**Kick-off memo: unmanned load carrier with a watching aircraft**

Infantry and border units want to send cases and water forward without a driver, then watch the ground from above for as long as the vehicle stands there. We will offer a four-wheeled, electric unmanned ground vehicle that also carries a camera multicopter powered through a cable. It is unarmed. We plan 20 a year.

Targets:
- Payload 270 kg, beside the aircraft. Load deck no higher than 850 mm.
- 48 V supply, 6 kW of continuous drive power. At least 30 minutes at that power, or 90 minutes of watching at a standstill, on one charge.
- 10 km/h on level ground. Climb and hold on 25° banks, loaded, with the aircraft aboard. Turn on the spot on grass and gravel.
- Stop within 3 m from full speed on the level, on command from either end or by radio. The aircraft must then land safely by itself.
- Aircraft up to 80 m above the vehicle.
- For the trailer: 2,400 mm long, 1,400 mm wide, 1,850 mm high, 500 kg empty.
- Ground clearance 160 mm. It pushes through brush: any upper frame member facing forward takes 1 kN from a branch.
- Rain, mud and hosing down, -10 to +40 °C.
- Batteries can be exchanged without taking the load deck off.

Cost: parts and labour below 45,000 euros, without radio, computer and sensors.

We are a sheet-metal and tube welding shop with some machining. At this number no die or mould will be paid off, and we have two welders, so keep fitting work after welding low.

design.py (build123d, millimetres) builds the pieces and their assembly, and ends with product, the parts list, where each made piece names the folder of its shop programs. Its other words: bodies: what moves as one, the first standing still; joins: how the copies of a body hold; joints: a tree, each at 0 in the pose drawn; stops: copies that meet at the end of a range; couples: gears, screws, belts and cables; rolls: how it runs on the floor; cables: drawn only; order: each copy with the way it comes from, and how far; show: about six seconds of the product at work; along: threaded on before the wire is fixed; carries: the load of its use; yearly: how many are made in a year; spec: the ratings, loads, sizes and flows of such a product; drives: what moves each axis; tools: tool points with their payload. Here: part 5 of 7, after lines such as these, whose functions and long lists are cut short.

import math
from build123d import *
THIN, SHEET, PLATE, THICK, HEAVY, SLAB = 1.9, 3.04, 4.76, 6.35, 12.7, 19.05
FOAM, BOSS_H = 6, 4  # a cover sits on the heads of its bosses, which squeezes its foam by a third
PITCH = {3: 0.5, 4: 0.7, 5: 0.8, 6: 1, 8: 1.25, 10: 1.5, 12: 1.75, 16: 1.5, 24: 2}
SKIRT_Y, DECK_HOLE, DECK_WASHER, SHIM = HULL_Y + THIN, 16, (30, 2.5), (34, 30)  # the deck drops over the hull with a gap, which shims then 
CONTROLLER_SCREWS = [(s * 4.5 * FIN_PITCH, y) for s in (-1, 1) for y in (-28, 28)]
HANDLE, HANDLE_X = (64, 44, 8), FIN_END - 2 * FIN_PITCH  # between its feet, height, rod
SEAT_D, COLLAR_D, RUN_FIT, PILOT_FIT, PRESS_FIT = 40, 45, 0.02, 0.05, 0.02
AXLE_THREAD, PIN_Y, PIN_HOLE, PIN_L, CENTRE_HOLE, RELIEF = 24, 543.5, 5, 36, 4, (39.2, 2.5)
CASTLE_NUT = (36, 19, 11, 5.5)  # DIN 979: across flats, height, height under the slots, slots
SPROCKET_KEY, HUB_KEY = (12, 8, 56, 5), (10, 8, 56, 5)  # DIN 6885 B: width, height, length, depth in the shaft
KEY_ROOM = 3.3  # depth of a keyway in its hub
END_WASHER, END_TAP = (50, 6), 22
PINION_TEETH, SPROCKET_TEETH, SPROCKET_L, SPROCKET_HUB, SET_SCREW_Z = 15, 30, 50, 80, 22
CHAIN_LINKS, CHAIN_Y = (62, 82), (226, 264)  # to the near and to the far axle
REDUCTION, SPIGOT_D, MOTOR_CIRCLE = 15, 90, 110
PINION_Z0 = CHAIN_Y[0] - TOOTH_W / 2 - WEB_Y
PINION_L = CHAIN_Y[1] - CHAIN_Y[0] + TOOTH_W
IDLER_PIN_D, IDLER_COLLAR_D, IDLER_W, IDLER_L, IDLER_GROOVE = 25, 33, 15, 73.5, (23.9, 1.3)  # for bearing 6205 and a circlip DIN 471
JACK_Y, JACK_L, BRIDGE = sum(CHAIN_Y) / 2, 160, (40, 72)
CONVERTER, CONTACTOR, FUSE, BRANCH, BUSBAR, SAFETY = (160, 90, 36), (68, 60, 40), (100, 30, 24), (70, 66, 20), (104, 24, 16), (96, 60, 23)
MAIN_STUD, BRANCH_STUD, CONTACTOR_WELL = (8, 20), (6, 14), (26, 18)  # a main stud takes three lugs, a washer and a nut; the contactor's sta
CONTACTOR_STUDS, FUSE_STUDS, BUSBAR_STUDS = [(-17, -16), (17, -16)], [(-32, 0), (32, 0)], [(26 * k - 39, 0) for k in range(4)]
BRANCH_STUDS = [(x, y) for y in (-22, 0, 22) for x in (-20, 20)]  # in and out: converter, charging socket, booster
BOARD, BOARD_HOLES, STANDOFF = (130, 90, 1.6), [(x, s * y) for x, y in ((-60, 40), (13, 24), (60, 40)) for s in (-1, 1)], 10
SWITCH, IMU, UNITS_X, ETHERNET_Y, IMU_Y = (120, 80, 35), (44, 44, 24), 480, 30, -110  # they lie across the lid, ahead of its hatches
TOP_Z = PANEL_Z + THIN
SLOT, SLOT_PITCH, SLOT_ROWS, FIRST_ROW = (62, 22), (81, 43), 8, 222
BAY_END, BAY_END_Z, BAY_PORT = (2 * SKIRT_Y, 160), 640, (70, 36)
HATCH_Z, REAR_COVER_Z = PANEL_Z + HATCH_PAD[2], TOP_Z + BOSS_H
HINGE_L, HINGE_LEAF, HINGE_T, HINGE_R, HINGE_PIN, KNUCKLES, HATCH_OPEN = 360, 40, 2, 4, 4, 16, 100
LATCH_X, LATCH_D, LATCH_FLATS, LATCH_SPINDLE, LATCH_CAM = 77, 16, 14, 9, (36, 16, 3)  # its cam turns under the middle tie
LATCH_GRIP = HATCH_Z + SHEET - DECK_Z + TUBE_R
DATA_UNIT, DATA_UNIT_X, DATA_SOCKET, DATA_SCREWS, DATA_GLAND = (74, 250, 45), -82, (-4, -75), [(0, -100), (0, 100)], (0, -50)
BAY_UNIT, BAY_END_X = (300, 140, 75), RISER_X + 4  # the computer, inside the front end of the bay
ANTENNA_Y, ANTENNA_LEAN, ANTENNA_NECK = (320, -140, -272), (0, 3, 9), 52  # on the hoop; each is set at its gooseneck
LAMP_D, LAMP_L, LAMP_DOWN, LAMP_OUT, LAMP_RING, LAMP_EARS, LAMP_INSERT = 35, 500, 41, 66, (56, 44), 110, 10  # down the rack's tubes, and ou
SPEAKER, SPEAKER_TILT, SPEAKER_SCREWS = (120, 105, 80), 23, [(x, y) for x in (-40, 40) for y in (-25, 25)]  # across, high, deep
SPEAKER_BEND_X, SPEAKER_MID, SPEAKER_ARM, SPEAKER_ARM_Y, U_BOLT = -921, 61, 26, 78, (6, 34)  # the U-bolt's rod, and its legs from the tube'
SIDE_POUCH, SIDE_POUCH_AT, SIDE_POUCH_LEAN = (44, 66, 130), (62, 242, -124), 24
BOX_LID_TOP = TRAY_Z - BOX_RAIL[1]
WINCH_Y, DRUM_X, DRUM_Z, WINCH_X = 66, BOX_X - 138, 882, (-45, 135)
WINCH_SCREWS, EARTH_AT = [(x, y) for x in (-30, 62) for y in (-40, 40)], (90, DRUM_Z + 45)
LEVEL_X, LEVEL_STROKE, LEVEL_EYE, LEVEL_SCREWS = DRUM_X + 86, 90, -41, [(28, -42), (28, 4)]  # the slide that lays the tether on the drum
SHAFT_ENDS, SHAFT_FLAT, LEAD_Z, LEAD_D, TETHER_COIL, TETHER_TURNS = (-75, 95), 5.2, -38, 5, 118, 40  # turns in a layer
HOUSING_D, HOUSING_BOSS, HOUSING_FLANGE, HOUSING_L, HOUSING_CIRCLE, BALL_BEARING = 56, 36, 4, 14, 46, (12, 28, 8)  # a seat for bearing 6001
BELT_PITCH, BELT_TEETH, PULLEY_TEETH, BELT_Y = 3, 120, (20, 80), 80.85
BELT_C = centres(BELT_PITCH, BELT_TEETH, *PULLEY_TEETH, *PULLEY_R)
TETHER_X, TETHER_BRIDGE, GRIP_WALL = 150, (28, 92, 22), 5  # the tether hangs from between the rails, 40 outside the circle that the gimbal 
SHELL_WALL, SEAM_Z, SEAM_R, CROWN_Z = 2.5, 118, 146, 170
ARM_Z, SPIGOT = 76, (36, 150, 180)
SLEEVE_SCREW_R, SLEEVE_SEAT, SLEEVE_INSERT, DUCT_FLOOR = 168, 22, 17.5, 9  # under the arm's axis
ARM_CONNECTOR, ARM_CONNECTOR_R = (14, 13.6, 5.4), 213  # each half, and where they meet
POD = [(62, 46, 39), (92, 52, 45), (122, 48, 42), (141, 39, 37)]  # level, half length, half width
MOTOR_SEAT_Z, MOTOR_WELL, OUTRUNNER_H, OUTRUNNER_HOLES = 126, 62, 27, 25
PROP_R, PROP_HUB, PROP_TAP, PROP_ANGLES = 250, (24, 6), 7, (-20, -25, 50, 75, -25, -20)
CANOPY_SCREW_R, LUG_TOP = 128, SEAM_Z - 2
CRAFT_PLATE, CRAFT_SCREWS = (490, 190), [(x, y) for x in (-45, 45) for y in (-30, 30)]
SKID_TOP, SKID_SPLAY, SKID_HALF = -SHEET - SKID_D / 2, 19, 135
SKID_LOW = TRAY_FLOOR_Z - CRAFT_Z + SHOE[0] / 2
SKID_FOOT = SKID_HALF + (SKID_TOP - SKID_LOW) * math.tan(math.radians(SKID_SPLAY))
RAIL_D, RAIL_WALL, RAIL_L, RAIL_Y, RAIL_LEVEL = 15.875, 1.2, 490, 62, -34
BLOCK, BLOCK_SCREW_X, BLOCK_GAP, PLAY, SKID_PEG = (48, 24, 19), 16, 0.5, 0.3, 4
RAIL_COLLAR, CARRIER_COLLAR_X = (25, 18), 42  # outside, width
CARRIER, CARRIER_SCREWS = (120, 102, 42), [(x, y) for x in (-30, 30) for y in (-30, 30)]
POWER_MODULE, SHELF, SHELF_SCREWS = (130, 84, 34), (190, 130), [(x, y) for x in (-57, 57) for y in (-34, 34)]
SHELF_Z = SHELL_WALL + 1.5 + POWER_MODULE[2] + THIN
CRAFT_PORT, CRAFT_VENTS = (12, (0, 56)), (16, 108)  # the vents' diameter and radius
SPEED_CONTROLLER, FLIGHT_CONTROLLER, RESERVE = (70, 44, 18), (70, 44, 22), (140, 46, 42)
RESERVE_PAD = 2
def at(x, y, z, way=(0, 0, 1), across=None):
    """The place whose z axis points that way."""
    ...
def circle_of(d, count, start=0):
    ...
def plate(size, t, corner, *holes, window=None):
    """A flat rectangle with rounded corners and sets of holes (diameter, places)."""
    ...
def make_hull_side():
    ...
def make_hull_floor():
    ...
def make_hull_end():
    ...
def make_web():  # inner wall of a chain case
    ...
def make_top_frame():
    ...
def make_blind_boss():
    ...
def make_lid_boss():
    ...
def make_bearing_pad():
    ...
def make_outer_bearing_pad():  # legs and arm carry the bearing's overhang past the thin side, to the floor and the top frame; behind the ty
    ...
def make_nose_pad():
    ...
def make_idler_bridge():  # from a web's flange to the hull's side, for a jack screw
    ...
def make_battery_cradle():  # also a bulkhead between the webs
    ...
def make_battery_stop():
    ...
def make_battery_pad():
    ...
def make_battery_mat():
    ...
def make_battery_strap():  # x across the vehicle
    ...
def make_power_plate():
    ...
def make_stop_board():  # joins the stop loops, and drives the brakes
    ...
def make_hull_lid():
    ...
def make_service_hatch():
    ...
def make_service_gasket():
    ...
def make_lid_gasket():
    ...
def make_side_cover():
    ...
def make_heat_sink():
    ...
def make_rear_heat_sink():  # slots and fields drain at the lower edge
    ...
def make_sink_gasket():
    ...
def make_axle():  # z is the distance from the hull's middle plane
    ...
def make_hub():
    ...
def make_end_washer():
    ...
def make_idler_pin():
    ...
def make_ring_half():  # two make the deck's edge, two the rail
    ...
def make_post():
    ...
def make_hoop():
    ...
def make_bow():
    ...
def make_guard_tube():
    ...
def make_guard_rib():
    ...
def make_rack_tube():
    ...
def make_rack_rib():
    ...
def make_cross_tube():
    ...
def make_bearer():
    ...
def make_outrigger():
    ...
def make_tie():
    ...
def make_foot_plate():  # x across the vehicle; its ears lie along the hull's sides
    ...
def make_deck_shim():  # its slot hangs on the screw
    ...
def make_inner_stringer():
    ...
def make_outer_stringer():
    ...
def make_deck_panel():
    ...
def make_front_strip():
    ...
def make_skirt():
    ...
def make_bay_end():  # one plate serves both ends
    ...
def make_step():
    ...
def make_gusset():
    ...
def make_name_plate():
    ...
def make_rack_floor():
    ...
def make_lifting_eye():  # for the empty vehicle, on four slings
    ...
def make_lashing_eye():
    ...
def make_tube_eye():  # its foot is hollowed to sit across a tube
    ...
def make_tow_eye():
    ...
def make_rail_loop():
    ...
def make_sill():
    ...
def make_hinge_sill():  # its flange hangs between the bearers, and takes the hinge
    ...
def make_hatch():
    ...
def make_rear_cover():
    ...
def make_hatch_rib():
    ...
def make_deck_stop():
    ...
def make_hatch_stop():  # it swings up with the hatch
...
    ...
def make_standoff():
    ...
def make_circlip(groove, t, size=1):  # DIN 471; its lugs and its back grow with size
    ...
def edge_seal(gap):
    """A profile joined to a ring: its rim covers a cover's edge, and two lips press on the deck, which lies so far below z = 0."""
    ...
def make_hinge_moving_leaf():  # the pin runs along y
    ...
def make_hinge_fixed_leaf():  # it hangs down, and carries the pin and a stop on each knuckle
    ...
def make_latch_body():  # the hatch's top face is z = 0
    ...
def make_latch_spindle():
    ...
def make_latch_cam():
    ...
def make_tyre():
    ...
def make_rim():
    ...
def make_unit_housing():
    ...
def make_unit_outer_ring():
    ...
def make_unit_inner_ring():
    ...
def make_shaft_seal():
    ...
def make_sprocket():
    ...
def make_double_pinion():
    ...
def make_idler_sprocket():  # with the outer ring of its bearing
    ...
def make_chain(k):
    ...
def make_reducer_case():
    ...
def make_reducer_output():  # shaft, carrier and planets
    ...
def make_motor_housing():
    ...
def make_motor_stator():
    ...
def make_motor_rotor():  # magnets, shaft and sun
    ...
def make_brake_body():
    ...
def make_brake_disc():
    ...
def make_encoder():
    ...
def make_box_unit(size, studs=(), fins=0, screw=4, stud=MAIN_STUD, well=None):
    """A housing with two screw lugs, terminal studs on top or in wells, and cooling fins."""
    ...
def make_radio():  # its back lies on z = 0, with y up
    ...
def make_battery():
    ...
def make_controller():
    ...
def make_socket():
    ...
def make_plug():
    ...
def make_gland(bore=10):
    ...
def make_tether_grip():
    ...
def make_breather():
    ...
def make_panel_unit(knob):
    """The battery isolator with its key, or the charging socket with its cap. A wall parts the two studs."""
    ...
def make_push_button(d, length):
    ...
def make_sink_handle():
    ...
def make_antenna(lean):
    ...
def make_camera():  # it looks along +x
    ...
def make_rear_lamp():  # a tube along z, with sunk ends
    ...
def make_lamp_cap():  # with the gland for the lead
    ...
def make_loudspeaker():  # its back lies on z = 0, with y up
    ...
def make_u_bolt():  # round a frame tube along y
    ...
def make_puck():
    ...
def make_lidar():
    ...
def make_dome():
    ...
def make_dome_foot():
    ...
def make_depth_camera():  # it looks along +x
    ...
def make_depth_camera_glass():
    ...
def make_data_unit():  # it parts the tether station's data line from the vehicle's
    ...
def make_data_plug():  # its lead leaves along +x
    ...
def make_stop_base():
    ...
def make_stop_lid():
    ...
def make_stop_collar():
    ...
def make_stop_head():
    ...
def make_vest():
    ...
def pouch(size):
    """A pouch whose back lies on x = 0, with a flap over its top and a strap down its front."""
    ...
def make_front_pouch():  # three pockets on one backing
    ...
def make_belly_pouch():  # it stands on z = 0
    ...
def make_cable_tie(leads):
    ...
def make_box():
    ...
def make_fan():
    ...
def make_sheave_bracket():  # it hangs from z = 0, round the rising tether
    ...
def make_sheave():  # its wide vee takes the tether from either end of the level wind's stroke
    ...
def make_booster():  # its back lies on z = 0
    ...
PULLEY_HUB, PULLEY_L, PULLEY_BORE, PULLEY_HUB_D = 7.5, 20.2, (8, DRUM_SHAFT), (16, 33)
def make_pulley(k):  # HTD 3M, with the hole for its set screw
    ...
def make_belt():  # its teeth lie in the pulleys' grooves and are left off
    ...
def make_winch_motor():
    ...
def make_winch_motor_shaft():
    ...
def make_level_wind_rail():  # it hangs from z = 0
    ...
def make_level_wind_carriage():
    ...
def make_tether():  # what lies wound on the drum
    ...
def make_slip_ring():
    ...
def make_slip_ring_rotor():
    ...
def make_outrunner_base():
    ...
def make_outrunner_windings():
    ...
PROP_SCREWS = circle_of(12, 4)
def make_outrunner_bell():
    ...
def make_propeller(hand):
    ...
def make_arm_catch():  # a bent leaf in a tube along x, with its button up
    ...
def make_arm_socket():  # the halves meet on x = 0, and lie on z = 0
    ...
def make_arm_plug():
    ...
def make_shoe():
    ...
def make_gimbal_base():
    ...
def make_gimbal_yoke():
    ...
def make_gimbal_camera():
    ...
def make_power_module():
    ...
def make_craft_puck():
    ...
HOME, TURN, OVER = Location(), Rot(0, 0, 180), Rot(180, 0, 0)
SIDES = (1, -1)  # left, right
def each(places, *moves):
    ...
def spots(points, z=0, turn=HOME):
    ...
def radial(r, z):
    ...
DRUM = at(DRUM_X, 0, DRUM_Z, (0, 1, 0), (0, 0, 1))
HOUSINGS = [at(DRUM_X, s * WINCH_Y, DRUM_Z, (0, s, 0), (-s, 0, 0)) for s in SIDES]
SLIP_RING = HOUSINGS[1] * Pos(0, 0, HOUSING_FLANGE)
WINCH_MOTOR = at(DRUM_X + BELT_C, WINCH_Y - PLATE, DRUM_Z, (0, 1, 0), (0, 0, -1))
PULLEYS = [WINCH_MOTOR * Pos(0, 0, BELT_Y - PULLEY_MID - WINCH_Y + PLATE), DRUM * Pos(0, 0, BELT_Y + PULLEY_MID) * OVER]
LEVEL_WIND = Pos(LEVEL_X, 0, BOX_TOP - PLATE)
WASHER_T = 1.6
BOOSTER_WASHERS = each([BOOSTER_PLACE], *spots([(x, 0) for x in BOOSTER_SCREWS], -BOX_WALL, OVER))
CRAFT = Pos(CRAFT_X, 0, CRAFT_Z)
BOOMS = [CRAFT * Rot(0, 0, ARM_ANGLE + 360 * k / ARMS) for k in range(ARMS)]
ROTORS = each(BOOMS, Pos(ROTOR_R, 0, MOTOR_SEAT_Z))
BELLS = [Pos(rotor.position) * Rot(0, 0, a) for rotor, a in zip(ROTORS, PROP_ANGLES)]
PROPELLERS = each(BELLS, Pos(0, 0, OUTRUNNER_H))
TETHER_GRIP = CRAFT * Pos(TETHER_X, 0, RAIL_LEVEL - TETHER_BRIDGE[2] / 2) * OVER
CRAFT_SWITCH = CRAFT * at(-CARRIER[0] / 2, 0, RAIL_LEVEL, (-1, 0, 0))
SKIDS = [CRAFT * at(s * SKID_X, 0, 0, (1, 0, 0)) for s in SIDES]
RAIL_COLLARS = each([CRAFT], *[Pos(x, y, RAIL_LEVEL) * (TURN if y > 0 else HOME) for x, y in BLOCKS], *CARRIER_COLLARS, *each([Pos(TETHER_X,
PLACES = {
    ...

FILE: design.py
    "Booster screw": each(BOOSTER_WASHERS, Pos(0, 0, WASHER_T)),
    "Winch frame": [Pos(DRUM_X + WINCH_MID, 0, 0) * Rot(0, 0, -90)],
    "Winch screw": spots([(DRUM_X + x, y) for x, y in WINCH_SCREWS], BOX_LID_TOP),
    "Earth screw": [at(DRUM_X + EARTH_AT[0], -WINCH_Y, EARTH_AT[1], (0, -1, 0))],
    "Level wind rail": [LEVEL_WIND],
    "Level wind carriage": [LEVEL_WIND],
    "Level wind screw": each([LEVEL_WIND], *spots(LEVEL_SCREWS, -4, OVER)),
    "Bearing housing": HOUSINGS,
    "Drum bearing outer ring": each(HOUSINGS, Pos(0, 0, HOUSING_FLANGE - BALL_BEARING[2])),
    "Drum bearing inner ring": each(HOUSINGS, Pos(0, 0, HOUSING_FLANGE - BALL_BEARING[2])),
    "Circlip": each(HOUSINGS, Pos(0, 0, HOUSING_FLANGE + CLIP_PLAY)),
    "Housing screw": each(HOUSINGS[:1], *spots(HOUSING_HOLES, HOUSING_FLANGE)),
    "Drum": [DRUM],
    "Drum shaft": [DRUM],
    "Drum set screw": [DRUM * radial(SHAFT_FLAT + 12, 0)],
    "Tether": [DRUM],
    "Slip ring": [SLIP_RING],
    "Slip ring rotor": [SLIP_RING],
    "Slip ring screw": each([SLIP_RING], *spots(HOUSING_HOLES, 3)),
    "Winch motor": [WINCH_MOTOR],
    "Winch motor shaft": [WINCH_MOTOR],
    "Winch motor screw": each([WINCH_MOTOR], *spots(WINCH_MOTOR_HOLES, PLATE)),
    "Motor pulley": PULLEYS[:1],
    "Drum pulley": PULLEYS[1:],
    "Motor pulley screw": [PULLEYS[0] * radial(3 + 5, PULLEY_HUB / 2)],
    "Drum pulley screw": [PULLEYS[1] * radial(SHAFT_FLAT + 10, PULLEY_HUB / 2)],
    "Winch belt": [at(DRUM_X + BELT_C, BELT_Y, DRUM_Z, (0, 1, 0), (-1, 0, 0))],

    "Craft plate": [CRAFT * Pos(0, 0, -SHEET)],
    "Craft bush": [CRAFT * Pos(*CRAFT_PORT[1], -SHEET)],
    "Craft body": BOOMS[:1],
    "Power module": [CRAFT * Pos(0, 0, SHELL_WALL + 1.5)],
    "Body screw": each([CRAFT], *spots(CRAFT_SCREWS, -SHEET, OVER)),
    "Shelf": [CRAFT * Pos(0, 0, SHELF_Z - THIN)],
    "Shelf screw": each([CRAFT], *spots(SHELF_SCREWS, SHELF_Z)),
    "Reserve pad": [CRAFT * Pos(0, 0, SHELF_Z)],
    "Reserve battery": [CRAFT * Pos(0, 0, SHELF_Z + RESERVE_PAD)],
    "Speed controller": [CRAFT * Pos(0, 47, SHELF_Z)],
    "Flight controller": [CRAFT * Pos(0, -47, SHELF_Z)],
    "Canopy": BOOMS[:1],
    "Canopy screw": each(BOOMS[:1], *spots(CANOPY_SCREWS, LUG_TOP + 3)),
    "Craft antenna": [CRAFT * Pos(0, 0, CROWN_Z)],
    "Arm sleeve": BOOMS,
    "Sleeve insert": each(BOOMS, Pos(SLEEVE_SCREW_R, 0, ARM_Z - SLEEVE_INSERT) * OVER),
    "Sleeve screw": each(BOOMS, Pos(SLEEVE_SCREW_R, 0, ARM_Z - SLEEVE_SEAT) * OVER),
    **{name: each(BOOMS, Pos(ARM_CONNECTOR_R, 0, ARM_Z - DUCT_FLOOR)) for name in ("Arm socket", "Arm plug")},
    "Arm catch": each(BOOMS, ALONG_BOOM * CATCH),
    "Boom": each(BOOMS, ALONG_BOOM),
    "Motor pod": BOOMS,
    "Outrunner base": ROTORS,
    "Outrunner windings": ROTORS,
    "Outrunner bell": BELLS,
    "Outrunner screw": each(ROTORS, *spots(circle_of(OUTRUNNER_HOLES, 4), POD[2][0] - MOTOR_SEAT_Z, OVER)),
    "Left-hand propeller": PROPELLERS[::2],
    "Right-hand propeller": PROPELLERS[1::2],
    "Propeller screw": each(PROPELLERS, *spots(PROP_SCREWS, PROP_HUB[1])),
    "Skid": SKIDS,
    "Shoe": each(SKIDS, *[at(s * SKID_FOOT, SKID_LOW, 0, (-s * math.sin(math.radians(SKID_SPLAY)), math.cos(math.radians(SKID_SPLAY)), 0), (0, 0, 1)) for s in SIDES]),
    "Skid block": each([CRAFT], *spots(BLOCKS)),
    "Block insert": each([CRAFT], *spots(BLOCK_SCREWS, -SHEET - BLOCK_GAP)),
    "Block screw": each([CRAFT], *spots(BLOCK_SCREWS)),
    "Craft rail": [CRAFT * Pos(0, s * RAIL_Y, RAIL_LEVEL) for s in SIDES],
    "Camera carrier": [CRAFT],
    "Collar screw": each(RAIL_COLLARS, pinch_seat(RAIL_COLLAR[0], -1)),
    "Collar nut": each(RAIL_COLLARS, pinch_seat(RAIL_COLLAR[0], 1)),
    "Tether bridge": [CRAFT * Pos(TETHER_X, 0, RAIL_LEVEL)],
    "Tether grip": [TETHER_GRIP],
    "Grip nut": [TETHER_GRIP * Pos(0, 0, -GRIP_WALL) * OVER],
    "Craft switch": [CRAFT_SWITCH],
    "Switch nut": [CRAFT_SWITCH * Pos(0, 0, -4) * OVER],
    "Gimbal base": [CRAFT],
    "Gimbal yoke": [CRAFT],
    "Gimbal camera": [CRAFT],
    "Gimbal screw": each([CRAFT], *spots(CARRIER_SCREWS, CARRIER_LOW + 4)),
}


CAP, BUTTON, GRUB = "ISO4762", "ISO7380", "ISO4026"
SCREWS = {  # standard, diameter, length
    "Bearing bolt": (CAP, 12, 25), "Sprocket set screw": (GRUB, 8, 16), "End screw": (BUTTON, 10, 25), "Wheel stud": (CAP, 12, 35),
    "Motor screw": (BUTTON, 10, 20),  # the short chain's connecting link passes over its low head
    "Strap screw": (CAP, 6, 16), "Power plate screw": (CAP, 6, 16), "Power unit screw": (CAP, 4, 8), "Standoff screw": (BUTTON, 3, 8), "Board screw": (BUTTON, 3, 6),
    "Sink screw": (CAP, 5, 16), "Controller screw": (CAP, 5, 20), "Handle screw": (CAP, 5, 20), "Panel screw": (CAP, 5, 12), "Lid screw": (BUTTON, 5, 10), "Service screw": (BUTTON, 5, 10), "Unit screw": (BUTTON, 5, 10), "Cover screw": (BUTTON, 5, 8),
    "Deck screw": (BUTTON, 10, 20), "Foot bolt": (BUTTON, 10, 25), "Name plate screw": (BUTTON, 4, 12), "Bay screw": (BUTTON, 4, 12),
    "Rear cover screw": (BUTTON, 5, 10), "Data unit screw": (BUTTON, 4, 10), "Hinge screw": (BUTTON, 4, 12), "Cam screw": (BUTTON, 4, 8), "Lamp screw": (CAP, 4, 20), "Loudspeaker screw": (BUTTON, 5, 12),
    "Clamp screw": (CAP, 5, 40), "Spare clamp screw": (CAP, 5, 65), "Platform screw": (CAP, 5, 75), "Bracket screw": (BUTTON, 8, 16), "Stop screw": (CAP, 4, 8), "Stand screw": (BUTTON, 8, 16),
    "Leg screw": (BUTTON, 8, 12), "Box screw": (CAP, 6, 20), "Box lid screw": (BUTTON, 4, 12), "Fan screw": (BUTTON, 4, 12), "Booster screw": (BUTTON, 6, 12), "Winch screw": (BUTTON, 4, 8), "Guide screw": (BUTTON, 4, 12), "Level wind screw": (CAP, 4, 8), "Earth screw": (CAP, 4, 6),
    "Housing screw": (CAP, 4, 8), "Slip ring screw": (CAP, 4, 12), "Winch motor screw": (CAP, 4, 12), "Drum set screw": (GRUB, 8, 12), "Motor pulley screw": (GRUB, 4, 5), "Drum pulley screw": (GRUB, 4, 10),
    "Body screw": (CAP, 4, 16), "Shelf screw": (BUTTON, 3, 8), "Outrunner screw": (CAP, 3, 8), "Propeller screw": (BUTTON, 3, 12), "Block screw": (BUTTON, 4, 10), "Gimbal screw": (CAP, 3, 10),
    "Sleeve screw": (BUTTON, 4, 12), "Collar screw": (CAP, 4, 20),
}


def make_screw(standard, d, length):
    return {CAP: make_cap_screw, BUTTON: make_button_screw, GRUB: make_set_screw}[standard](d, length)


def placed(piece, name):
    return [place * piece for place in PLACES[name]]


if __name__ == "__main__":
    assembly = Compound(children=[
        *placed(make_hull_floor(), "Hull floor"),  # Hull floor
        *placed(make_hull_end(), "Hull end"),  # Hull end
        *placed(make_hull_side(), "Hull side"),  # Hull side
        *placed(make_web(), "Web"),  # Web
        *placed(make_top_frame(), "Top frame"),  # Top frame
        *placed(make_bearing_pad(), "Bearing pad"),  # Bearing pad
        *placed(make_outer_bearing_pad(), "Outer bearing pad"),  # Outer bearing pad
        *placed(make_nose_pad(), "Nose pad"),  # Nose pad
        *placed(make_idler_bridge(), "Idler bridge"),  # Idler bridge
        *placed(make_battery_cradle(), "Battery cradle"),  # Battery cradle
        *placed(make_battery_stop(), "Battery stop"),  # Battery stop
        *placed(make_blind_boss(), "Blind boss"),  # Blind boss
        *placed(hexagon(10, 5, bore=6), "Web nut"),  # Web nut
        *placed(make_cap_nut(), "Weld nut"),  # Weld nut
        *placed(make_shaft_seal(), "Shaft seal"),  # Shaft seal
        *placed(make_unit_housing(), "Bearing unit housing"),  # Bearing unit housing
        *placed(make_unit_outer_ring(), "Bearing unit outer ring"),  # Bearing unit outer ring
        *placed(make_unit_inner_ring(), "Bearing unit inner ring"),  # Bearing unit inner ring
        *placed(make_screw(*SCREWS["Bearing bolt"]), "Bearing bolt"),  # Bearing bolt
        *placed(make_axle(), "Axle"),  # Axle
        *placed(make_sprocket(), "Sprocket"),  # Sprocket
        *placed(make_key(*SPROCKET_KEY), "Sprocket key"),  # Sprocket key
        *placed(make_screw(*SCREWS["Sprocket set screw"]), "Sprocket set screw"),  # Sprocket set screw
        *placed(make_end_washer(), "End washer"),  # End washer
        *placed(make_screw(*SCREWS["End screw"]), "End screw"),  # End screw
        *placed(make_key(*HUB_KEY), "Hub key"),  # Hub key
        *placed(make_hub(), "Hub"),  # Hub
        *placed(make_screw(*SCREWS["Wheel stud"]), "Wheel stud"),  # Wheel stud
        *placed(ring(25, 44, 4), "Axle washer"),  # Axle washer
        *placed(make_castle_nut(), "Axle nut"),  # Axle nut
        *placed(make_cross_pin(), "Cross pin"),  # Cross pin
        *placed(make_rim(), "Rim"),  # Rim
        *placed(make_tyre(), "Tyre"),  # Tyre
        *placed(hexagon(18, 12, bore=12, flange=(26, 1.8)), "Wheel nut"),  # Wheel nut
        *placed(make_reducer_case(), "Reducer case"),  # Reducer case
        *placed(make_reducer_output(), "Reducer output"),  # Reducer output
        *placed(make_motor_housing(), "Motor housing"),  # Motor housing
        *placed(make_motor_stator(), "Motor stator"),  # Motor stator
        *placed(make_motor_rotor(), "Motor rotor"),  # Motor rotor
        *placed(make_brake_body(), "Brake body"),  # Brake body
        *placed(make_brake_disc(), "Brake disc"),  # Brake disc
        *placed(make_encoder(), "Motor encoder"),  # Motor encoder
        *placed(make_screw(*SCREWS["Motor screw"]), "Motor screw"),  # Motor screw
        *placed(make_double_pinion(), "Double pinion"),  # Double pinion
        *placed(make_chain(0), "Short chain"),  # Short chain
        *placed(make_chain(1), "Long chain"),  # Long chain
        *placed(make_idler_pin(), "Idler pin"),  # Idler pin
        *placed(make_idler_sprocket(), "Idler sprocket"),  # Idler sprocket
        *placed(ring(IDLER_PIN_D, 34, IDLER_W, -IDLER_W / 2), "Idler bearing"),  # Idler bearing
        *placed(make_circlip(IDLER_GROOVE[0], 1.2, 1.35), "Idler circlip"),  # Idler circlip
        *placed(hexagon(16, 6.4, length=JACK_L, d=10), "Jack screw"),  # Jack screw
        *placed(hexagon(15, 9.2, flange=(22.3, 1.5), length=25, d=10), "Idler bolt"),  # Idler bolt
        *placed(make_battery_mat(), "Battery mat"),  # Battery mat
        *placed(make_battery(), "Battery"),  # Battery
        *placed(make_battery_pad(), "Battery pad"),  # Battery pad
        *placed(make_battery_strap(), "Battery strap"),  # Battery strap
        *placed(make_screw(*SCREWS["Strap screw"]), "Strap screw"),  # Strap screw
        *placed(make_power_plate(), "Power plate"),  # Power plate
        *placed(make_screw(*SCREWS["Power plate screw"]), "Power plate screw"),  # Power plate screw
        *placed(make_box_unit(CONVERTER, fins=10), "Converter"),  # Converter
        *placed(make_box_unit(CONTACTOR, CONTACTOR_STUDS, well=CONTACTOR_WELL), "Contactor"),  # Contactor
        *placed(make_box_unit(FUSE, FUSE_STUDS), "Main fuse"),  # Main fuse
        *placed(make_box_unit(BRANCH, BRANCH_STUDS, stud=BRANCH_STUD), "Branch fuses"),  # Branch fuses
        *placed(make_box_unit(BUSBAR, BUSBAR_STUDS), "Busbar"),  # Busbar
        *placed(make_box_unit(SAFETY), "Safety relay"),  # Safety relay
        *placed(make_screw(*SCREWS["Power unit screw"]), "Power unit screw"),  # Power unit screw
        *placed(make_standoff(), "Standoff"),  # Standoff
        *placed(make_screw(*SCREWS["Standoff screw"]), "Standoff screw"),  # Standoff screw
        *placed(make_stop_board(), "Stop board"),  # Stop board
        *placed(make_screw(*SCREWS["Board screw"]), "Board screw"),  # Board screw
        *placed(make_sink_gasket(), "Sink gasket"),  # Sink gasket
        *placed(make_heat_sink(), "Heat sink"),  # Heat sink
        *placed(make_rear_heat_sink(), "Rear heat sink"),  # Rear heat sink
        *placed(make_screw(*SCREWS["Sink screw"]), "Sink screw"),  # Sink screw
        *placed(make_controller(), "Motor controller"),  # Motor controller
        *placed(make_screw(*SCREWS["Controller screw"]), "Controller screw"),  # Controller screw
        *placed(make_sink_handle(), "Sink handle"),  # Sink handle
        *placed(make_screw(*SCREWS["Handle screw"]), "Handle screw"),  # Handle screw
        *placed(make_push_button(16, 15), "Reset button"),  # Reset button
        *placed(make_socket(), "Socket"),  # Socket
        *placed(make_socket(), "Supply socket"),  # Supply socket
        *placed(make_socket(), "Bus socket"),  # Bus socket
        *placed(make_plug(), "Plug"),  # Plug
        *placed(make_plug(), "Supply plug"),  # Supply plug
        *placed(make_plug(), "Bus plug"),  # Bus plug
        *placed(make_breather(), "Breather"),  # Breather
        *placed(make_gland(), "Gland"),  # Gland
        *placed(make_panel_unit(False), "Charging socket"),  # Charging socket
        *placed(make_panel_unit(True), "Isolator"),  # Isolator
        *placed(make_screw(*SCREWS["Panel screw"]), "Panel screw"),  # Panel screw
        *placed(make_lid_gasket(), "Lid gasket"),  # Lid gasket
        *placed(make_hull_lid(), "Hull lid"),  # Hull lid
        *placed(make_screw(*SCREWS["Lid screw"]), "Lid screw"),  # Lid screw
        *placed(make_lid_boss(), "Lid boss"),  # Lid boss
        *placed(make_service_gasket(), "Service gasket"),  # Service gasket
        *placed(make_service_hatch(), "Service hatch"),  # Service hatch
        *placed(make_screw(*SCREWS["Service screw"]), "Service screw"),  # Service screw
        *placed(make_box_unit(SWITCH, screw=5), "Ethernet switch"),  # Ethernet switch
        *placed(make_box_unit(IMU, screw=5), "Inertial unit"),  # Inertial unit
        *placed(make_screw(*SCREWS["Unit screw"]), "Unit screw"),  # Unit screw
        *placed(make_side_plug(), "Side plug"),  # Side plug
        *placed(make_side_cover(), "Side cover"),  # Side cover
        *placed(make_screw(*SCREWS["Cover screw"]), "Cover screw"),  # Cover screw
        *placed(make_ring_half(), "Ring half"),  # Ring half
        *placed(make_post(), "Post"),  # Post
        *placed(make_hoop(), "Hoop"),  # Hoop
        *placed(make_bow(), "Bow"),  # Bow
        *placed(make_guard_tube(), "Guard tube"),  # Guard tube
        *placed(make_guard_rib(), "Guard rib"),  # Guard rib
        *placed(make_rack_tube(), "Rack tube"),  # Rack tube
        *placed(make_rack_rib(), "Rack rib"),  # Rack rib
        *placed(make_cross_tube(), "Cross tube"),  # Cross tube
        *placed(make_bearer(), "Bearer"),  # Bearer
        *placed(make_outrigger(), "Outrigger"),  # Outrigger
        *placed(make_tie(), "Tie"),  # Tie
        *placed(make_inner_stringer(), "Inner stringer"),  # Inner stringer
        *placed(make_outer_stringer(), "Outer stringer"),  # Outer stringer
        *placed(make_foot_plate(), "Foot plate"),  # Foot plate
        *placed(make_deck_panel(), "Deck panel"),  # Deck panel
        *placed(make_front_strip(), "Front strip"),  # Front strip
        *placed(make_deck_stop(), "Deck stop"),  # Deck stop
        *placed(make_sill(), "Sill"),  # Sill
        *placed(make_hinge_sill(), "Hinge sill"),  # Hinge sill
        *placed(make_skirt(), "Skirt"),  # Skirt
        *placed(make_bay_end(), "Bay end"),  # Bay end
        *placed(make_gusset(), "Gusset"),  # Gusset
        *placed(make_step(), "Step"),  # Step
        *placed(make_rack_floor(), "Rack floor"),  # Rack floor
        *placed(make_lifting_eye(), "Lifting eye"),  # Lifting eye
        *placed(make_lashing_eye(), "Lashing eye"),  # Lashing eye
        *placed(make_tube_eye(), "Tube eye"),  # Tube eye
        *placed(make_rail_loop(), "Rail loop"),  # Rail loop
        *placed(make_tow_eye(), "Tow eye"),  # Tow eye
        *placed(make_deck_shim(), "Deck shim"),  # Deck shim
        *placed(ring(10.5, *DECK_WASHER), "Deck washer"),  # Deck washer
        *placed(make_screw(*SCREWS["Deck screw"]), "Deck screw"),  # Deck screw
        *placed(make_screw(*SCREWS["Foot bolt"]), "Foot bolt"),  # Foot bolt
        *placed(make_name_plate(), "Name plate"),  # Name plate
        *placed(make_screw(*SCREWS["Name plate screw"]), "Name plate screw"),  # Name plate screw
        *placed(make_lock_nut(), "Name plate nut"),  # Name plate nut
        *placed(make_box_unit(BAY_UNIT, fins=16), "Computer"),  # Computer
        *placed(make_radio(), "Radio"),  # Radio
        *placed(make_screw(*SCREWS["Bay screw"]), "Bay screw"),  # Bay screw
        *placed(make_lock_nut(), "Bay nut"),  # Bay nut
        *placed(make_grommet(*BAY_PORT, THIN, 3), "Bay grommet"),  # Bay grommet
        *placed(make_grommet(*SLOT, THIN, 2), "Deck grommet"),  # Deck grommet
        *placed(make_cable_tie(1), "Cable tie"),  # Cable tie
        *placed(make_cable_tie(2), "Twin cable tie"),  # Twin cable tie
        *placed(make_rear_cover(), "Rear cover"),  # Rear cover
        *placed(edge_seal(BOSS_H), "Rear cover seal"),  # Rear cover seal
        *placed(make_screw(*SCREWS["Rear cover screw"]), "Rear cover screw"),  # Rear cover screw
        *placed(make_data_unit(), "Data unit"),  # Data unit
        *placed(make_screw(*SCREWS["Data unit screw"]), "Data unit screw"),  # Data unit screw
        *placed(make_data_plug(), "Data plug"),  # Data plug
        *placed(make_hatch_pad(), "Hatch pad"),  # Hatch pad
        *placed(make_hatch(), "Hatch"),  # Hatch
        *placed(make_hatch_rib(), "Hatch rib"),  # Hatch rib
        *placed(make_hatch_stop(), "Hatch stop"),  # Hatch stop
        *placed(edge_seal(HATCH_Z - TOP_Z), "Hatch seal"),  # Hatch seal
        *placed(make_hinge_fixed_leaf(), "Hinge fixed leaf"),  # Hinge fixed leaf
        *placed(make_hinge_moving_leaf(), "Hinge moving leaf"),  # Hinge moving leaf
        *placed(make_screw(*SCREWS["Hinge screw"]), "Hinge screw"),  # Hinge screw
        *placed(make_lock_nut(), "Hinge nut"),  # Hinge nut
        *placed(make_latch_body(), "Latch body"),  # Latch body
        *placed(make_latch_spindle(), "Latch spindle"),  # Latch spindle
        *placed(make_latch_cam(), "Latch cam"),  # Latch cam
        *placed(hexagon(19, 4, bore=LATCH_D), "Latch nut"),  # Latch nut
        *placed(make_screw(*SCREWS["Cam screw"]), "Cam screw"),  # Cam screw
        *placed(make_clamp_saddle(), "Clamp saddle"),  # Clamp saddle
        *placed(make_clamp_cap(), "Clamp cap"),  # Clamp cap
        *placed(make_white_saddle(), "White saddle"),  # White saddle
        *placed(make_sensor_platform(), "Sensor platform"),  # Sensor platform
        *placed(make_white_cap(), "White cap"),  # White cap
        *placed(make_screw(*SCREWS["Clamp screw"]), "Clamp screw"),  # Clamp screw
        *placed(make_screw(*SCREWS["Spare clamp screw"]), "Spare clamp screw"),  # Spare clamp screw
        *placed(hexagon(8, 4.7, bore=5), "Spare clamp nut"),  # Spare clamp nut
        *placed(make_screw(*SCREWS["Platform screw"]), "Platform screw"),  # Platform screw
        *placed(make_antenna(ANTENNA_LEAN[0]), "Left antenna"),  # Left antenna
        *placed(make_antenna(ANTENNA_LEAN[1]), "Middle antenna"),  # Middle antenna
        *placed(make_antenna(ANTENNA_LEAN[2]), "Right antenna"),  # Right antenna
        *placed(make_camera(), "Driving camera"),  # Driving camera
        *placed(make_lamp_bracket(), "Lamp bracket"),  # Lamp bracket
        *placed(ring(5, 6, LAMP_INSERT, -LAMP_INSERT), "Lamp insert"),  # Lamp insert
        *placed(make_rear_lamp(), "Rear lamp"),  # Rear lamp
        *placed(make_lamp_cap(), "Lamp cap"),  # Lamp cap
        *placed(make_screw(*SCREWS["Lamp screw"]), "Lamp screw"),  # Lamp screw
        *placed(make_lock_nut(), "Lamp nut"),  # Lamp nut
        *placed(make_loudspeaker_bracket(), "Loudspeaker bracket"),  # Loudspeaker bracket
        *placed(make_u_bolt(), "U-bolt"),  # U-bolt
        *placed(hexagon(10, 6, bore=6, flange=(14.2, 1.1)), "U-bolt nut"),  # U-bolt nut
        *placed(make_loudspeaker(), "Loudspeaker"),  # Loudspeaker
        *placed(make_screw(*SCREWS["Loudspeaker screw"]), "Loudspeaker screw"),  # Loudspeaker screw
        *placed(make_puck(), "Satellite antenna"),  # Satellite antenna
        *placed(make_lidar(), "Lidar"),  # Lidar
        *placed(make_front_stop_bracket(), "Front stop bracket"),  # Front stop bracket
        *placed(make_rear_stop_bracket(), "Rear stop bracket"),  # Rear stop bracket
        *placed(make_screw(*SCREWS["Bracket screw"]), "Bracket screw"),  # Bracket screw
        *placed(make_stop_base(), "Stop base"),  # Stop base
        *placed(make_stop_lid(), "Stop lid"),  # Stop lid
        *placed(make_stop_collar(), "Stop collar"),  # Stop collar
        *placed(make_stop_head(), "Stop head"),  # Stop head
        *placed(make_screw(*SCREWS["Stop screw"]), "Stop screw"),  # Stop screw
        *placed(make_dome_foot(), "Dome foot"),  # Dome foot
        *placed(make_dome(), "Dome"),  # Dome
        *placed(make_depth_camera(), "Depth camera"),  # Depth camera
        *placed(make_depth_camera_glass(), "Depth camera glass"),  # Depth camera glass
        *placed(make_screw(*SCREWS["Stand screw"]), "Stand screw"),  # Stand screw
        *placed(make_vest(), "Vest"),  # Vest
        *placed(make_front_pouch(), "Front pouch"),  # Front pouch
        *placed(pouch(SIDE_POUCH), "Side pouch"),  # Side pouch
        *placed(make_belly_pouch(), "Belly pouch"),  # Belly pouch
        *placed(make_tray_floor(), "Tray floor"),  # Tray floor
        *placed(make_tray_side(), "Tray side"),  # Tray side
        *placed(make_tray_end(), "Tray end"),  # Tray end
        *placed(make_tray_leg(), "Tray leg"),  # Tray leg
        *placed(make_leg_foot(), "Leg foot"),  # Leg foot
        *placed(make_screw(*SCREWS["Leg screw"]), "Leg screw"),  # Leg screw
        *placed(make_box_rail(), "Box rail"),  # Box rail
        *placed(make_guide_ring(), "Guide ring"),  # Guide ring
        *placed(make_screw(*SCREWS["Guide screw"]), "Guide screw"),  # Guide screw
        *placed(make_sheave_bracket(), "Sheave bracket"),  # Sheave bracket
        *placed(make_sheave(), "Sheave"),  # Sheave
        *placed(make_box(), "Box"),  # Box
        *placed(make_box_lid(), "Box lid"),  # Box lid
        *placed(make_screw(*SCREWS["Box lid screw"]), "Box lid screw"),  # Box lid screw
        *placed(make_lock_nut(), "Box lid nut"),  # Box lid nut
        *placed(make_fan(), "Fan"),  # Fan
        *placed(make_screw(*SCREWS["Fan screw"]), "Fan screw"),  # Fan screw
        *placed(ring(6.4, 12, WASHER_T), "Box washer"),  # Box washer
        *placed(make_screw(*SCREWS["Box screw"]), "Box screw"),  # Box screw
        *placed(make_gland(), "Box gland"),  # Box gland
        *placed(make_booster(), "Booster"),  # Booster
        *placed(make_screw(*SCREWS["Booster screw"]), "Booster screw"),  # Booster screw
        *placed(make_winch_frame(), "Winch frame"),  # Winch frame
        *placed(make_screw(*SCREWS["Winch screw"]), "Winch screw"),  # Winch screw
        *placed(make_screw(*SCREWS["Earth screw"]), "Earth screw"),  # Earth screw
        *placed(make_level_wind_rail(), "Level wind rail"),  # Level wind rail
        *placed(make_level_wind_carriage(), "Level wind carriage"),  # Level wind carriage
        *placed(make_screw(*SCREWS["Level wind screw"]), "Level wind screw"),  # Level wind screw
        *placed(make_bearing_housing(), "Bearing housing"),  # Bearing housing
        *placed(ring(17.2, *BALL_BEARING[1:]), "Drum bearing outer ring"),  # Drum bearing outer ring
        *placed(ring(BALL_BEARING[0], 17.1, BALL_BEARING[2]), "Drum bearing inner ring"),  # Drum bearing inner ring
        *placed(make_circlip(CLIP_GROOVE[0], 1), "Circlip"),  # Circlip
        *placed(make_screw(*SCREWS["Housing screw"]), "Housing screw"),  # Housing screw
        *placed(make_drum(), "Drum"),  # Drum
        *placed(make_drum_shaft(), "Drum shaft"),  # Drum shaft
        *placed(make_screw(*SCREWS["Drum set screw"]), "Drum set screw"),  # Drum set screw
        *placed(make_tether(), "Tether"),  # Tether
        *placed(make_slip_ring(), "Slip ring"),  # Slip ring
        *placed(make_slip_ring_rotor(), "Slip ring rotor"),  # Slip ring rotor
        *placed(make_screw(*SCREWS["Slip ring screw"]), "Slip ring screw"),  # Slip ring screw
        *placed(make_winch_motor(), "Winch motor"),  # Winch motor
        *placed(make_winch_motor_shaft(), "Winch motor shaft"),  # Winch motor shaft
        *placed(make_screw(*SCREWS["Winch motor screw"]), "Winch motor screw"),  # Winch motor screw
        *placed(make_pulley(0), "Motor pulley"),  # Motor pulley

        *placed(make_pulley(1), "Drum pulley"),  # Drum pulley
        *placed(make_screw(*SCREWS["Motor pulley screw"]), "Motor pulley screw"),  # Motor pulley screw
        *placed(make_screw(*SCREWS["Drum pulley screw"]), "Drum pulley screw"),  # Drum pulley screw
        *placed(make_belt(), "Winch belt"),  # Winch belt
        *placed(make_craft_plate(), "Craft plate"),  # Craft plate
        *placed(make_craft_bush(), "Craft bush"),  # Craft bush
        *placed(make_craft_body(), "Craft body"),  # Craft body
        *placed(make_power_module(), "Power module"),  # Power module
        *placed(make_screw(*SCREWS["Body screw"]), "Body screw"),  # Body screw
        *placed(make_shelf(), "Shelf"),  # Shelf
        *placed(make_screw(*SCREWS["Shelf screw"]), "Shelf screw"),  # Shelf screw
        *placed(make_reserve_pad(), "Reserve pad"),  # Reserve pad
        *placed(plate(RESERVE, RESERVE[2], 4), "Reserve battery"),  # Reserve battery
        *placed(plate(SPEED_CONTROLLER, SPEED_CONTROLLER[2], 4), "Speed controller"),  # Speed controller
        *placed(plate(FLIGHT_CONTROLLER, FLIGHT_CONTROLLER[2], 4), "Flight controller"),  # Flight controller
        *placed(make_canopy(), "Canopy"),  # Canopy
        *placed(make_tapping_screw(), "Canopy screw"),  # Canopy screw
        *placed(make_craft_puck(), "Craft antenna"),  # Craft antenna
        *placed(make_arm_sleeve(), "Arm sleeve"),  # Arm sleeve
        *placed(ring(4, 5, 8, -8), "Sleeve insert"),  # Sleeve insert
        *placed(make_screw(*SCREWS["Sleeve screw"]), "Sleeve screw"),  # Sleeve screw
        *placed(make_arm_socket(), "Arm socket"),  # Arm socket
        *placed(make_arm_plug(), "Arm plug"),  # Arm plug
        *placed(make_arm_catch(), "Arm catch"),  # Arm catch
        *placed(make_boom(), "Boom"),  # Boom
        *placed(make_motor_pod(), "Motor pod"),  # Motor pod
        *placed(make_outrunner_base(), "Outrunner base"),  # Outrunner base
        *placed(make_outrunner_windings(), "Outrunner windings"),  # Outrunner windings
        *placed(make_outrunner_bell(), "Outrunner bell"),  # Outrunner bell
        *placed(make_screw(*SCREWS["Outrunner screw"]), "Outrunner screw"),  # Outrunner screw
        *placed(make_propeller(-1), "Left-hand propeller"),  # Left-hand propeller
        *placed(make_propeller(1), "Right-hand propeller"),  # Right-hand propeller
        *placed(make_screw(*SCREWS["Propeller screw"]), "Propeller screw"),  # Propeller screw
        *placed(make_skid(), "Skid"),  # Skid
        *placed(make_shoe(), "Shoe"),  # Shoe
        *placed(make_skid_block(), "Skid block"),  # Skid block
        *placed(ring(4, 5, 8, -8), "Block insert"),  # Block insert
        *placed(make_screw(*SCREWS["Block screw"]), "Block screw"),  # Block screw
        *placed(make_craft_rail(), "Craft rail"),  # Craft rail
        *placed(make_camera_carrier(), "Camera carrier"),  # Camera carrier
        *placed(make_screw(*SCREWS["Collar screw"]), "Collar screw"),  # Collar screw
        *placed(make_lock_nut(), "Collar nut"),  # Collar nut
        *placed(make_tether_bridge(), "Tether bridge"),  # Tether bridge
        *placed(make_tether_grip(), "Tether grip"),  # Tether grip
        *placed(hexagon(13, 4, bore=8), "Grip nut"),  # Grip nut
        *placed(make_push_button(8, 10), "Craft switch"),  # Craft switch
        *placed(hexagon(13, 4, bore=8), "Switch nut"),  # Switch nut
        *placed(make_gimbal_base(), "Gimbal base"),  # Gimbal base
        *placed(make_gimbal_yoke(), "Gimbal yoke"),  # Gimbal yoke
        *placed(make_gimbal_camera(), "Gimbal camera"),  # Gimbal camera
        *placed(make_screw(*SCREWS["Gimbal screw"]), "Gimbal screw"),  # Gimbal screw
    ])


# ======== the product
STEEL, STRONG_STEEL, BENT_ALLOY, ALLOY, EPDM = "mild steel S235", "structural steel S355", "aluminium 5052-H32", "aluminium 6061-T6", "rubber EPDM"
SAND, OLIVE, WHITE, BLACK, RUBBER, PLASTIC, ZINC = "#d9c08c paint", "#4a4f2e paint", "#f0eee8 paint", "#1b1b1d paint", "black rubber", "#1d1d1f plastic", "zinc steel"
CREAM, CAMOUFLAGE = "#ebe0c8 paint", "#7d7048 fabric"
HULL_PIECES = ("Top frame", "Bearing pad", "Outer bearing pad", "Nose pad", "Idler bridge", "Battery cradle", "Battery stop", "Blind boss")
DECK_PIECES = ("Ring half", "Post", "Hoop", "Bow", "Guard tube", "Guard rib", "Rack tube", "Rack rib", "Cross tube", "Bearer", "Outrigger", "Tie", "Foot plate", "Front strip", "Deck stop", "Sill", "Hinge sill",
               "Skirt", "Bay end", "Gusset", "Step", "Rack floor", "Lifting eye", "Lashing eye", "Tube eye", "Rail loop", "Tow eye")
MADE = [
    (STEEL, SAND, HULL_PIECES + DECK_PIECES),
    (STRONG_STEEL, SAND, ("Hull floor", "Hull end", "Hull side", "Web", "Deck panel", "Inner stringer", "Outer stringer")),
    (BENT_ALLOY, SAND, ("Hull lid", "Service hatch", "Side cover")),
    (ALLOY, SAND, ("Lid boss",)),
    (BENT_ALLOY, WHITE, ("Name plate", "Hatch", "Hatch stop", "Rear cover")),
    (ALLOY, WHITE, ("Hatch rib",)),
    (BENT_ALLOY, "aluminium", ("Power plate", "Winch frame", "Shelf")),
    (BENT_ALLOY, OLIVE, ("Tray floor", "Tray side", "Tray end", "Skid")),
    (BENT_ALLOY, BLACK, ("Front stop bracket", "Rear stop bracket", "Box lid", "Craft plate")),
    (ALLOY, OLIVE, ("Tray leg", "Leg foot", "Box rail", "Boom")),
    (ALLOY, BLACK, ("Clamp saddle", "Clamp cap")),
    (ALLOY, "black anodised", ("Heat sink", "Rear heat sink", "Guide ring", "Craft rail")),
    (ALLOY, "aluminium", ("Bearing housing", "Drum")),
    ("alloy steel 42CrMo4", ZINC, ("Axle",)),
    ("steel C45", BLACK, ("Hub",)),
    ("steel C45", ZINC, ("End washer", "Idler pin")),
    (STEEL, ZINC, ("Battery strap", "Deck shim")),
    (STEEL, BLACK, ("Loudspeaker bracket",)),
    ("stainless steel 303", "stainless steel", ("Drum shaft",)),
    (EPDM, RUBBER, ("Battery mat", "Hatch pad", "Reserve pad")),
    ("foam", "#1d1d1f foam", ("Lid gasket", "Service gasket", "Sink gasket", "Battery pad")),  # closed-cell EPDM
    ("PA12", OLIVE, ("Craft body", "Canopy", "Arm sleeve", "Motor pod")),
    ("PA12", PLASTIC, ("Lamp bracket", "Skid block", "Camera carrier", "Tether bridge")),
    ("PA12", "#f0eee8 plastic", ("Sensor platform", "White saddle", "White cap")),
    ("FR4", "green", ("Stop board",)),
]


def tapped(d, places, low, high, pitch=None):
    return [{"male": False, "d": d, "pitch": pitch or PITCH[d], "from": [x, y, low], "to": [x, y, high]} for x, y in places]


def threaded(d, low, high, pitch=None):
    return [{"male": True, "d": d, "pitch": pitch or PITCH[d], "from": [0, 0, low], "to": [0, 0, high]}]


def tapped_across(d, z, low, high):
    return [{"male": False, "d": d, "pitch": PITCH[d], "from": [low, 0, z], "to": [high, 0, z]}]


def bought(name, material, finish, grams, threads=None, **more):
    return {"bought": name, "material": material, "finish": finish, "grams": grams, **({"threads": threads} if threads else {}), **more}


AXIS = [(0, 0)]
GEARMOTOR = "planetary gear motor 48 V 3 kW brushless, 15:1 reducer, splined shaft, 20 N m spring brake with hand release, 1024-line encoder, thermistor"
IDLER, SHEAVE_UNIT = "idler sprocket 12B-1, 15 teeth, on a sealed ball bearing, bore 25", "cable sheave 50 mm on a load pin, 300 N, 24 V 1 W, IP67"
UNIT, WHEEL = "piloted flange bearing unit UCFC208, shaft 40, pilot 100, bolt circle 120", "wheel 25 x 12-9, paddle tyre on steel rim, 5 x 120"
STOP, OUTRUNNER = "mushroom stop button in a box, two NC contact blocks 24 V 3 A, M20 gland, IP66", "brushless outrunner motor, stator 50 x 10, 360 KV, with a propeller hub tapped M3, 7 deep"
WINCH_GEARMOTOR, SLIP, GIMBAL = "planetary gear motor 42 mm, 24 V, 1200 rpm, 0.8 N m, encoder, IP65", "slip ring, 4 ways, 500 V 10 A, IP65", "pan and tilt servo gimbal, two brushless motors with encoders, 24 V 12 W, with zoom camera"
DOME_ANTENNA, LEVEL_SLIDE = "satellite compass antenna 5 V on its foot", "lead screw slide, stroke 90, with stepper motor 24 V 10 W, limit switches and ceramic eye, IP65"
FRICTION_HINGE = f"continuous friction hinge {2 * HINGE_LEAF} x {HINGE_T}, {HINGE_L} long, 10 N m, with a stop at {HATCH_OPEN} degrees"
QUARTER_TURN, DEPTH_CAMERA = f"quarter-turn latch M16, slotted insert, grip {LATCH_GRIP:.0f}, with detents at both ends", "stereo depth camera 5 V 3 W on its stand"
TUBE_LAMP = f"LED tube lamp {LAMP_D} x {LAMP_L}, 24 V 18 W, IP67"
POUCH_VEST = "load-carrying vest, padded, with shoulder buckles, waist belt and five pouches"
CODINGS = ("A, 8 pins, 30 V 2 A a pin", "T, 4 pins, 63 V 12 A a pin", "B, 5 pins, shielded, 60 V 4 A a pin")  # stop loops, 24 V and CAN: no plug fits another kind's socket
BOUGHT = {
    "Weld nut": bought("closed weld nut M10 x 17, plain steel", STEEL, SAND, 23, tapped(10, AXIS, 0, 15)),
    "Web nut": bought("hexagon weld nut DIN 929 M6, plain steel", STEEL, SAND, 2.3, tapped(6, AXIS, 0, 5)),
    "Side plug": bought("rubber blanking plug for a 140 mm hole, 2.3 mm panel", EPDM, RUBBER, 95, flexible=True),
    "Bay grommet": bought("oval rubber grommet for a 70 x 36 hole, 2 mm panel", "rubber", RUBBER, 6, flexible=True),
    "Deck grommet": bought("oval rubber grommet for a 62 x 22 hole, 2 mm panel", "rubber", RUBBER, 3.5, flexible=True),
    "Craft bush": bought("nylon snap bush for a 12 mm hole, 3 mm panel", "PA6", PLASTIC, 0.4, flexible=True),
    "Cable tie": bought("black outdoor cable tie, 3.6 wide", "PA6", PLASTIC, 0.8, flexible=True),
    "Twin cable tie": bought("black outdoor cable tie, 3.6 wide, 200 long", "PA6", PLASTIC, 0.9, flexible=True),
    "Hatch seal": bought("double-lip edge seal for 3 mm sheet and an 8 mm gap, cut to length and joined", EPDM, RUBBER, 175),
    "Rear cover seal": bought("double-lip edge seal for 3 mm sheet and a 4 mm gap, cut to length and joined", EPDM, RUBBER, 120),
    "Hinge fixed leaf": bought(FRICTION_HINGE, "aluminium with a stainless steel pin", CREAM, 150),
    "Hinge moving leaf": bought(FRICTION_HINGE, "aluminium", CREAM, 95),
    "Hinge nut": {"bought": "ISO10511 M4"},
    "Latch body": bought(QUARTER_TURN, "zinc die-cast", WHITE, 44, threaded(LATCH_D, 0, -LATCH_GRIP + 0.1)),
    "Latch spindle": bought(QUARTER_TURN, "steel", "blackened steel", 26, tapped(4, AXIS, 0.2 - LATCH_GRIP - LATCH_CAM[2], 8 - LATCH_GRIP)),
    "Latch cam": bought(QUARTER_TURN, "steel", ZINC, 14),
    "Latch nut": bought(QUARTER_TURN, "steel", ZINC, 3.5, tapped(LATCH_D, AXIS, 0, 4)),
    "Data unit": bought("Ethernet isolator and surge arrester 4 kV in a die-cast box, M12 socket and lead, IP67", "aluminium", CREAM, 620, tapped(4, DATA_SCREWS, 0, 10) + tapped(12, [DATA_SOCKET], DATA_UNIT[2], DATA_UNIT[2] - 8, 1)),
    "Data plug": bought("moulded angled Ethernet plug M12 X, 8 pins, shielded", "PA6 and brass", PLASTIC, 22, threaded(12, 0, -7, 1)),
    "Tether grip": bought("cable gland M8 for 2 to 3.5 mm, with an anchor for the braid, 300 N", "brass", "nickel", 13, threaded(8, 0, -10)),
    "Grip nut": {"bought": "ISO4035 M8"},
    "Craft switch": bought("sealed latching push button M8, 30 V 0.2 A, IP67", "brass", "nickel", 6, threaded(8, 0, -10)),
    "Switch nut": {"bought": "ISO4035 M8"},
    "Box lid nut": {"bought": "ISO10511 M4"},
    "Deck washer": bought("large washer ISO 7093 M10, 10.5 x 30 x 2.5", "steel", "blackened steel", 12.2),
    "Bay nut": {"bought": "ISO10511 M4"},
    "Name plate nut": {"bought": "ISO10511 M4"},
    "Box washer": {"bought": "ISO7089 M6"},
    **{name: bought(f"self-sealing socket cap screw M5 x {SCREWS[name][2]}, O-ring under the head", "steel", "blackened steel", grams, threaded(5, 0, -SCREWS[name][2]))
       for name, grams in (("Controller screw", 4.8), ("Handle screw", 4.8), ("Panel screw", 3.6))},
    "Shaft seal": bought("rotary shaft seal 40 x 62 x 7, type AS, nbr", "rubber NBR", RUBBER, 27),
    "Bearing unit housing": bought(UNIT, "cast iron", BLACK, 1380),
    "Bearing unit outer ring": bought(UNIT, "bearing steel 100Cr6 with rubber seals", "bright steel", 341),
    "Bearing unit inner ring": bought(UNIT, "bearing steel 100Cr6", "bright steel", 279),
    "Idler sprocket": bought(IDLER, "steel C45", "blackened steel", 460),
    "Idler bearing": bought(IDLER, "bearing steel 100Cr6", "bright steel", 45),
    "Idler circlip": bought("shaft circlip DIN 471 25 x 1.2, groove 23.9 x 1.3", "spring steel", "blackened steel", 1.9),
    "Jack screw": bought(f"hexagon screw M10 x {JACK_L}, threaded to the head, class 8.8, zinc plated", "steel", ZINC, 91, threaded(10, 0, -JACK_L)),
    "Idler bolt": bought("serrated flange bolt M10 x 25, class 10.9, zinc flake", "steel", ZINC, 30.1, threaded(10, -3, -25)),
    "Wheel nut": bought("serrated flange nut M12, class 8, zinc plated, DIN 6923", "steel", ZINC, 22.3, tapped(12, AXIS, 0, 12)),
    "Sprocket": bought("plate wheel 12B-1, 30 hardened teeth, on a weld-on hub 80 x 50, bore 40 H7, keyway 12", "steel C45", "blackened steel", 3000, tapped_across(8, SET_SCREW_Z, SEAT_D / 2 + KEY_ROOM, SPROCKET_HUB / 2)),
    "Double pinion": bought("double sprocket for two simplex chains 12B-1, 15 teeth, splined bore ISO 14 8 x 36 x 40, hardened teeth", "steel C45", "blackened steel", 1330),
    **{name: bought(f"square-ended parallel key DIN6885 B {w} x {h} x {length}, steel C45", "steel C45", "bright steel", round(w * h * length * 0.00785, 1))
       for name, (w, h, length, _) in (("Sprocket key", SPROCKET_KEY), ("Hub key", HUB_KEY))},
    "Axle washer": bought("hardened washer 25 x 44 x 4, 300 HV, ISO 7089", "hardened steel", "blackened steel", 32.3),
    "Axle nut": bought("castle nut DIN 979 M24 x 2, class 05", "steel", "blackened steel", 76, tapped(AXLE_THREAD, AXIS, 0, CASTLE_NUT[1])),
    "Cross pin": bought(f"slotted spring pin ISO 8752 {PIN_HOLE} x {PIN_L}, heavy duty, 17.54 kN", "spring steel", ZINC, 3.4),
    "Rim": bought(WHEEL, "steel", BLACK, 4200),
    "Tyre": bought(WHEEL, "rubber", "#222224 rubber", 8800),
    "Reducer case": bought(GEARMOTOR, "cast iron", BLACK, 4300, tapped(10, circle_of(MOTOR_CIRCLE, 4, 45), 0, -20)),
    "Reducer output": bought(GEARMOTOR, "hardened steel", "bright steel", 2300, tapped(10, AXIS, PINION_Z0 + PINION_L - 0.5, PINION_Z0 + PINION_L - END_TAP - 2.5)),
    "Motor housing": bought(GEARMOTOR, "aluminium", BLACK, 3600),
    "Motor stator": bought(GEARMOTOR, "copper on silicon steel", "copper", 4800),
    "Motor rotor": bought(GEARMOTOR, "steel with magnets", "bright steel", 2600),
    "Brake body": bought(GEARMOTOR, "steel", ZINC, 2500),
    "Brake disc": bought(GEARMOTOR, "steel with friction linings", "grey steel", 250),
    "Motor encoder": bought(GEARMOTOR, "aluminium", PLASTIC, 200),
    **{name: bought(f"roller chain 12B-1, simplex, {links} pitches", "steel", "steel", round(links * 23.8)) for name, links in zip(("Short chain", "Long chain"), CHAIN_LINKS)},
    "Battery": bought("LiFePO4 battery 51.2 V 50 Ah, 200 A peak, with its own 200 A fuse, protection board and thermistors", "lithium cells in an ABS case", "#2b2f36 plastic", 23000),
    "Converter": bought("isolated converter 48 V to 24 V 20 A, six fused outputs", "aluminium", "aluminium", 900),
    "Contactor": bought("contactor 80 V 400 A with precharge and mirror contact, coil 24 V 4 W", "plastic and copper", PLASTIC, 430),
    "Main fuse": bought("slow fuse 250 A 80 V in its holder", "plastic and copper", PLASTIC, 150),
    "Branch fuses": bought("fuse block 58 V, three ways: 20 A, 60 A and 50 A", "plastic and copper", PLASTIC, 170),
    "Busbar": bought("insulated busbar 400 A, 4 studs M8", "plastic and copper", PLASTIC, 170),
    "Safety relay": bought("two-channel safety relay 24 V 3 W, monitored reset, force-guided contacts 6 A: one instant, one delayed 1.5 s", "PA6 and copper", "#e8b400 plastic", 230),
    "Reset button": bought("sealed push button M16, 24 V 1 A, IP67", "stainless steel", "#2458a8 plastic", 20, threaded(16, 0, -15)),
    "Sink handle": bought(f"bow handle, {HANDLE[2]} mm rod, {HANDLE[0]} between M5 holes", "aluminium", "black anodised", 17,
                          [{"male": False, "d": 5, "pitch": PITCH[5], "from": [s * HANDLE[0] / 2, 0, 0], "to": [s * HANDLE[0] / 2, 12, 0]} for s in SIDES]),
    "Standoff": bought("hexagon standoff M3 x 10, female-female, 5.5 across flats, brass", "brass", "brass", 1.76, tapped(3, AXIS, 0, STANDOFF)),
    "Motor controller": bought("brushless motor controller 48 V, 80 A, 220 A peak in the phases, 130 A from the battery, CAN, quick stop, safe torque off, brake output", "aluminium", BLACK, 950, tapped(5, CONTROLLER_SCREWS, 0, 12)),
    **{name: bought(f"sealed panel socket M12 {coding}, M16 thread", "brass", "nickel", 18, threaded(16, 0, -15) + tapped(12, AXIS, -5, 4, 1)) for name, coding in zip(("Socket", "Supply socket", "Bus socket"), CODINGS)},
    **{name: bought(f"moulded cable plug M12 {coding}", "PA6 and brass", PLASTIC, 24, threaded(12, -4.5, 4, 1)) for name, coding in zip(("Plug", "Supply plug", "Bus plug"), CODINGS)},
    "Breather": bought("pressure vent M16 x 1.5, IP67", "PA6", PLASTIC, 6, threaded(16, 0, -8)),
    "Gland": {"bought": "GLAND M16", "finish": PLASTIC},
    "Box gland": {"bought": "GLAND M16", "finish": PLASTIC},
    "Charging socket": bought("charging socket 60 V 50 A with cap, IP67", "PA6 and brass", PLASTIC, 140),
    "Isolator": bought("battery isolator switch 60 V 400 A, IP67", "PA6 and copper", "#7a1c18 plastic", 220),
    "Computer": bought("fanless vehicle computer 24 V 45 W, CAN, IP67", "aluminium", BLACK, 2800),
    "Ethernet switch": bought("Ethernet switch 24 V 30 W, 8 ports with power, IP67", "aluminium", BLACK, 550),
    "Inertial unit": bought("inertial and satellite navigation unit 5 V 1 W, IP67", "aluminium", "#c8641e paint", 75),
    "Radio": bought("data radio 24 V 45 W, three bands, with radio stop and a 15 W audio output, IP67", "aluminium", BLACK, 2900),
    "Spare clamp nut": {"bought": "ISO4032 M5"},
    **{name: bought(f"gooseneck rod antenna {band}, 50 ohm, 500 long", "glass fibre", PLASTIC, 420, threaded(8, 0, -11))
       for name, band in (("Left antenna", "1.4 GHz"), ("Middle antenna", "2.4 GHz"), ("Right antenna", "4.4 GHz"))},
    "Driving camera": bought("network camera 24 V 3 W, IP67", "aluminium", BLACK, 210, threaded(8, 0, -11)),
    "Rear lamp": bought(TUBE_LAMP, "aluminium", "#6d747c paint", 480),
    "Lamp cap": bought(TUBE_LAMP, "PA6", PLASTIC, 6),
    "Lamp insert": {"bought": f"INSERT M5x{LAMP_INSERT}"},
    "Lamp nut": {"bought": "ISO10511 M4", "finish": "blackened steel"},
    "U-bolt": bought("round U-bolt M6 for 35 mm tube, black zinc", "steel", "blackened steel", 29, [{**threaded(6, 0, 0)[0], "from": [x, y, U_BOLT[1]], "to": [x, y, 10]} for x, y in U_BOLT_LEGS]),
    "U-bolt nut": bought("serrated flange nut M6, class 8, black zinc, DIN 6923", "steel", "blackened steel", 3.3, tapped(6, AXIS, 0, 6)),
    "Loudspeaker": bought("talk-back loudspeaker 8 ohm 15 W with microphone, IP66", "ASA", PLASTIC, 750, tapped(5, SPEAKER_SCREWS, 0, 12)),
    "Satellite antenna": bought("satellite navigation antenna 5 V", "aluminium", "#3a3b3e paint", 230, tapped(5, CLAMP_SCREWS, 0, 12)),
    "Lidar": bought("solid-state lidar 24 V 10 W, IP67", "aluminium", BLACK, 480, tapped(5, CLAMP_SCREWS, 0, 12)),
    "Stop base": bought(STOP, "PC", "#e8b400 plastic", 71),
    "Stop lid": bought(STOP, "PC", "#e8b400 plastic", 40),
    "Stop collar": bought(STOP, "PA6", PLASTIC, 14),
    "Stop head": bought(STOP, "PA6", "#c0281e plastic", 14),
    "Dome foot": bought(DOME_ANTENNA, "aluminium", BLACK, 220, tapped(8, AXIS, 0, 16)),
    "Dome": bought(DOME_ANTENNA, "ASA", "#f0eee8 plastic", 260),
    "Depth camera": bought(DEPTH_CAMERA, "aluminium", WHITE, 240, tapped(8, AXIS, 0, 16)),
    "Depth camera glass": bought(DEPTH_CAMERA, "PC", PLASTIC, 5),
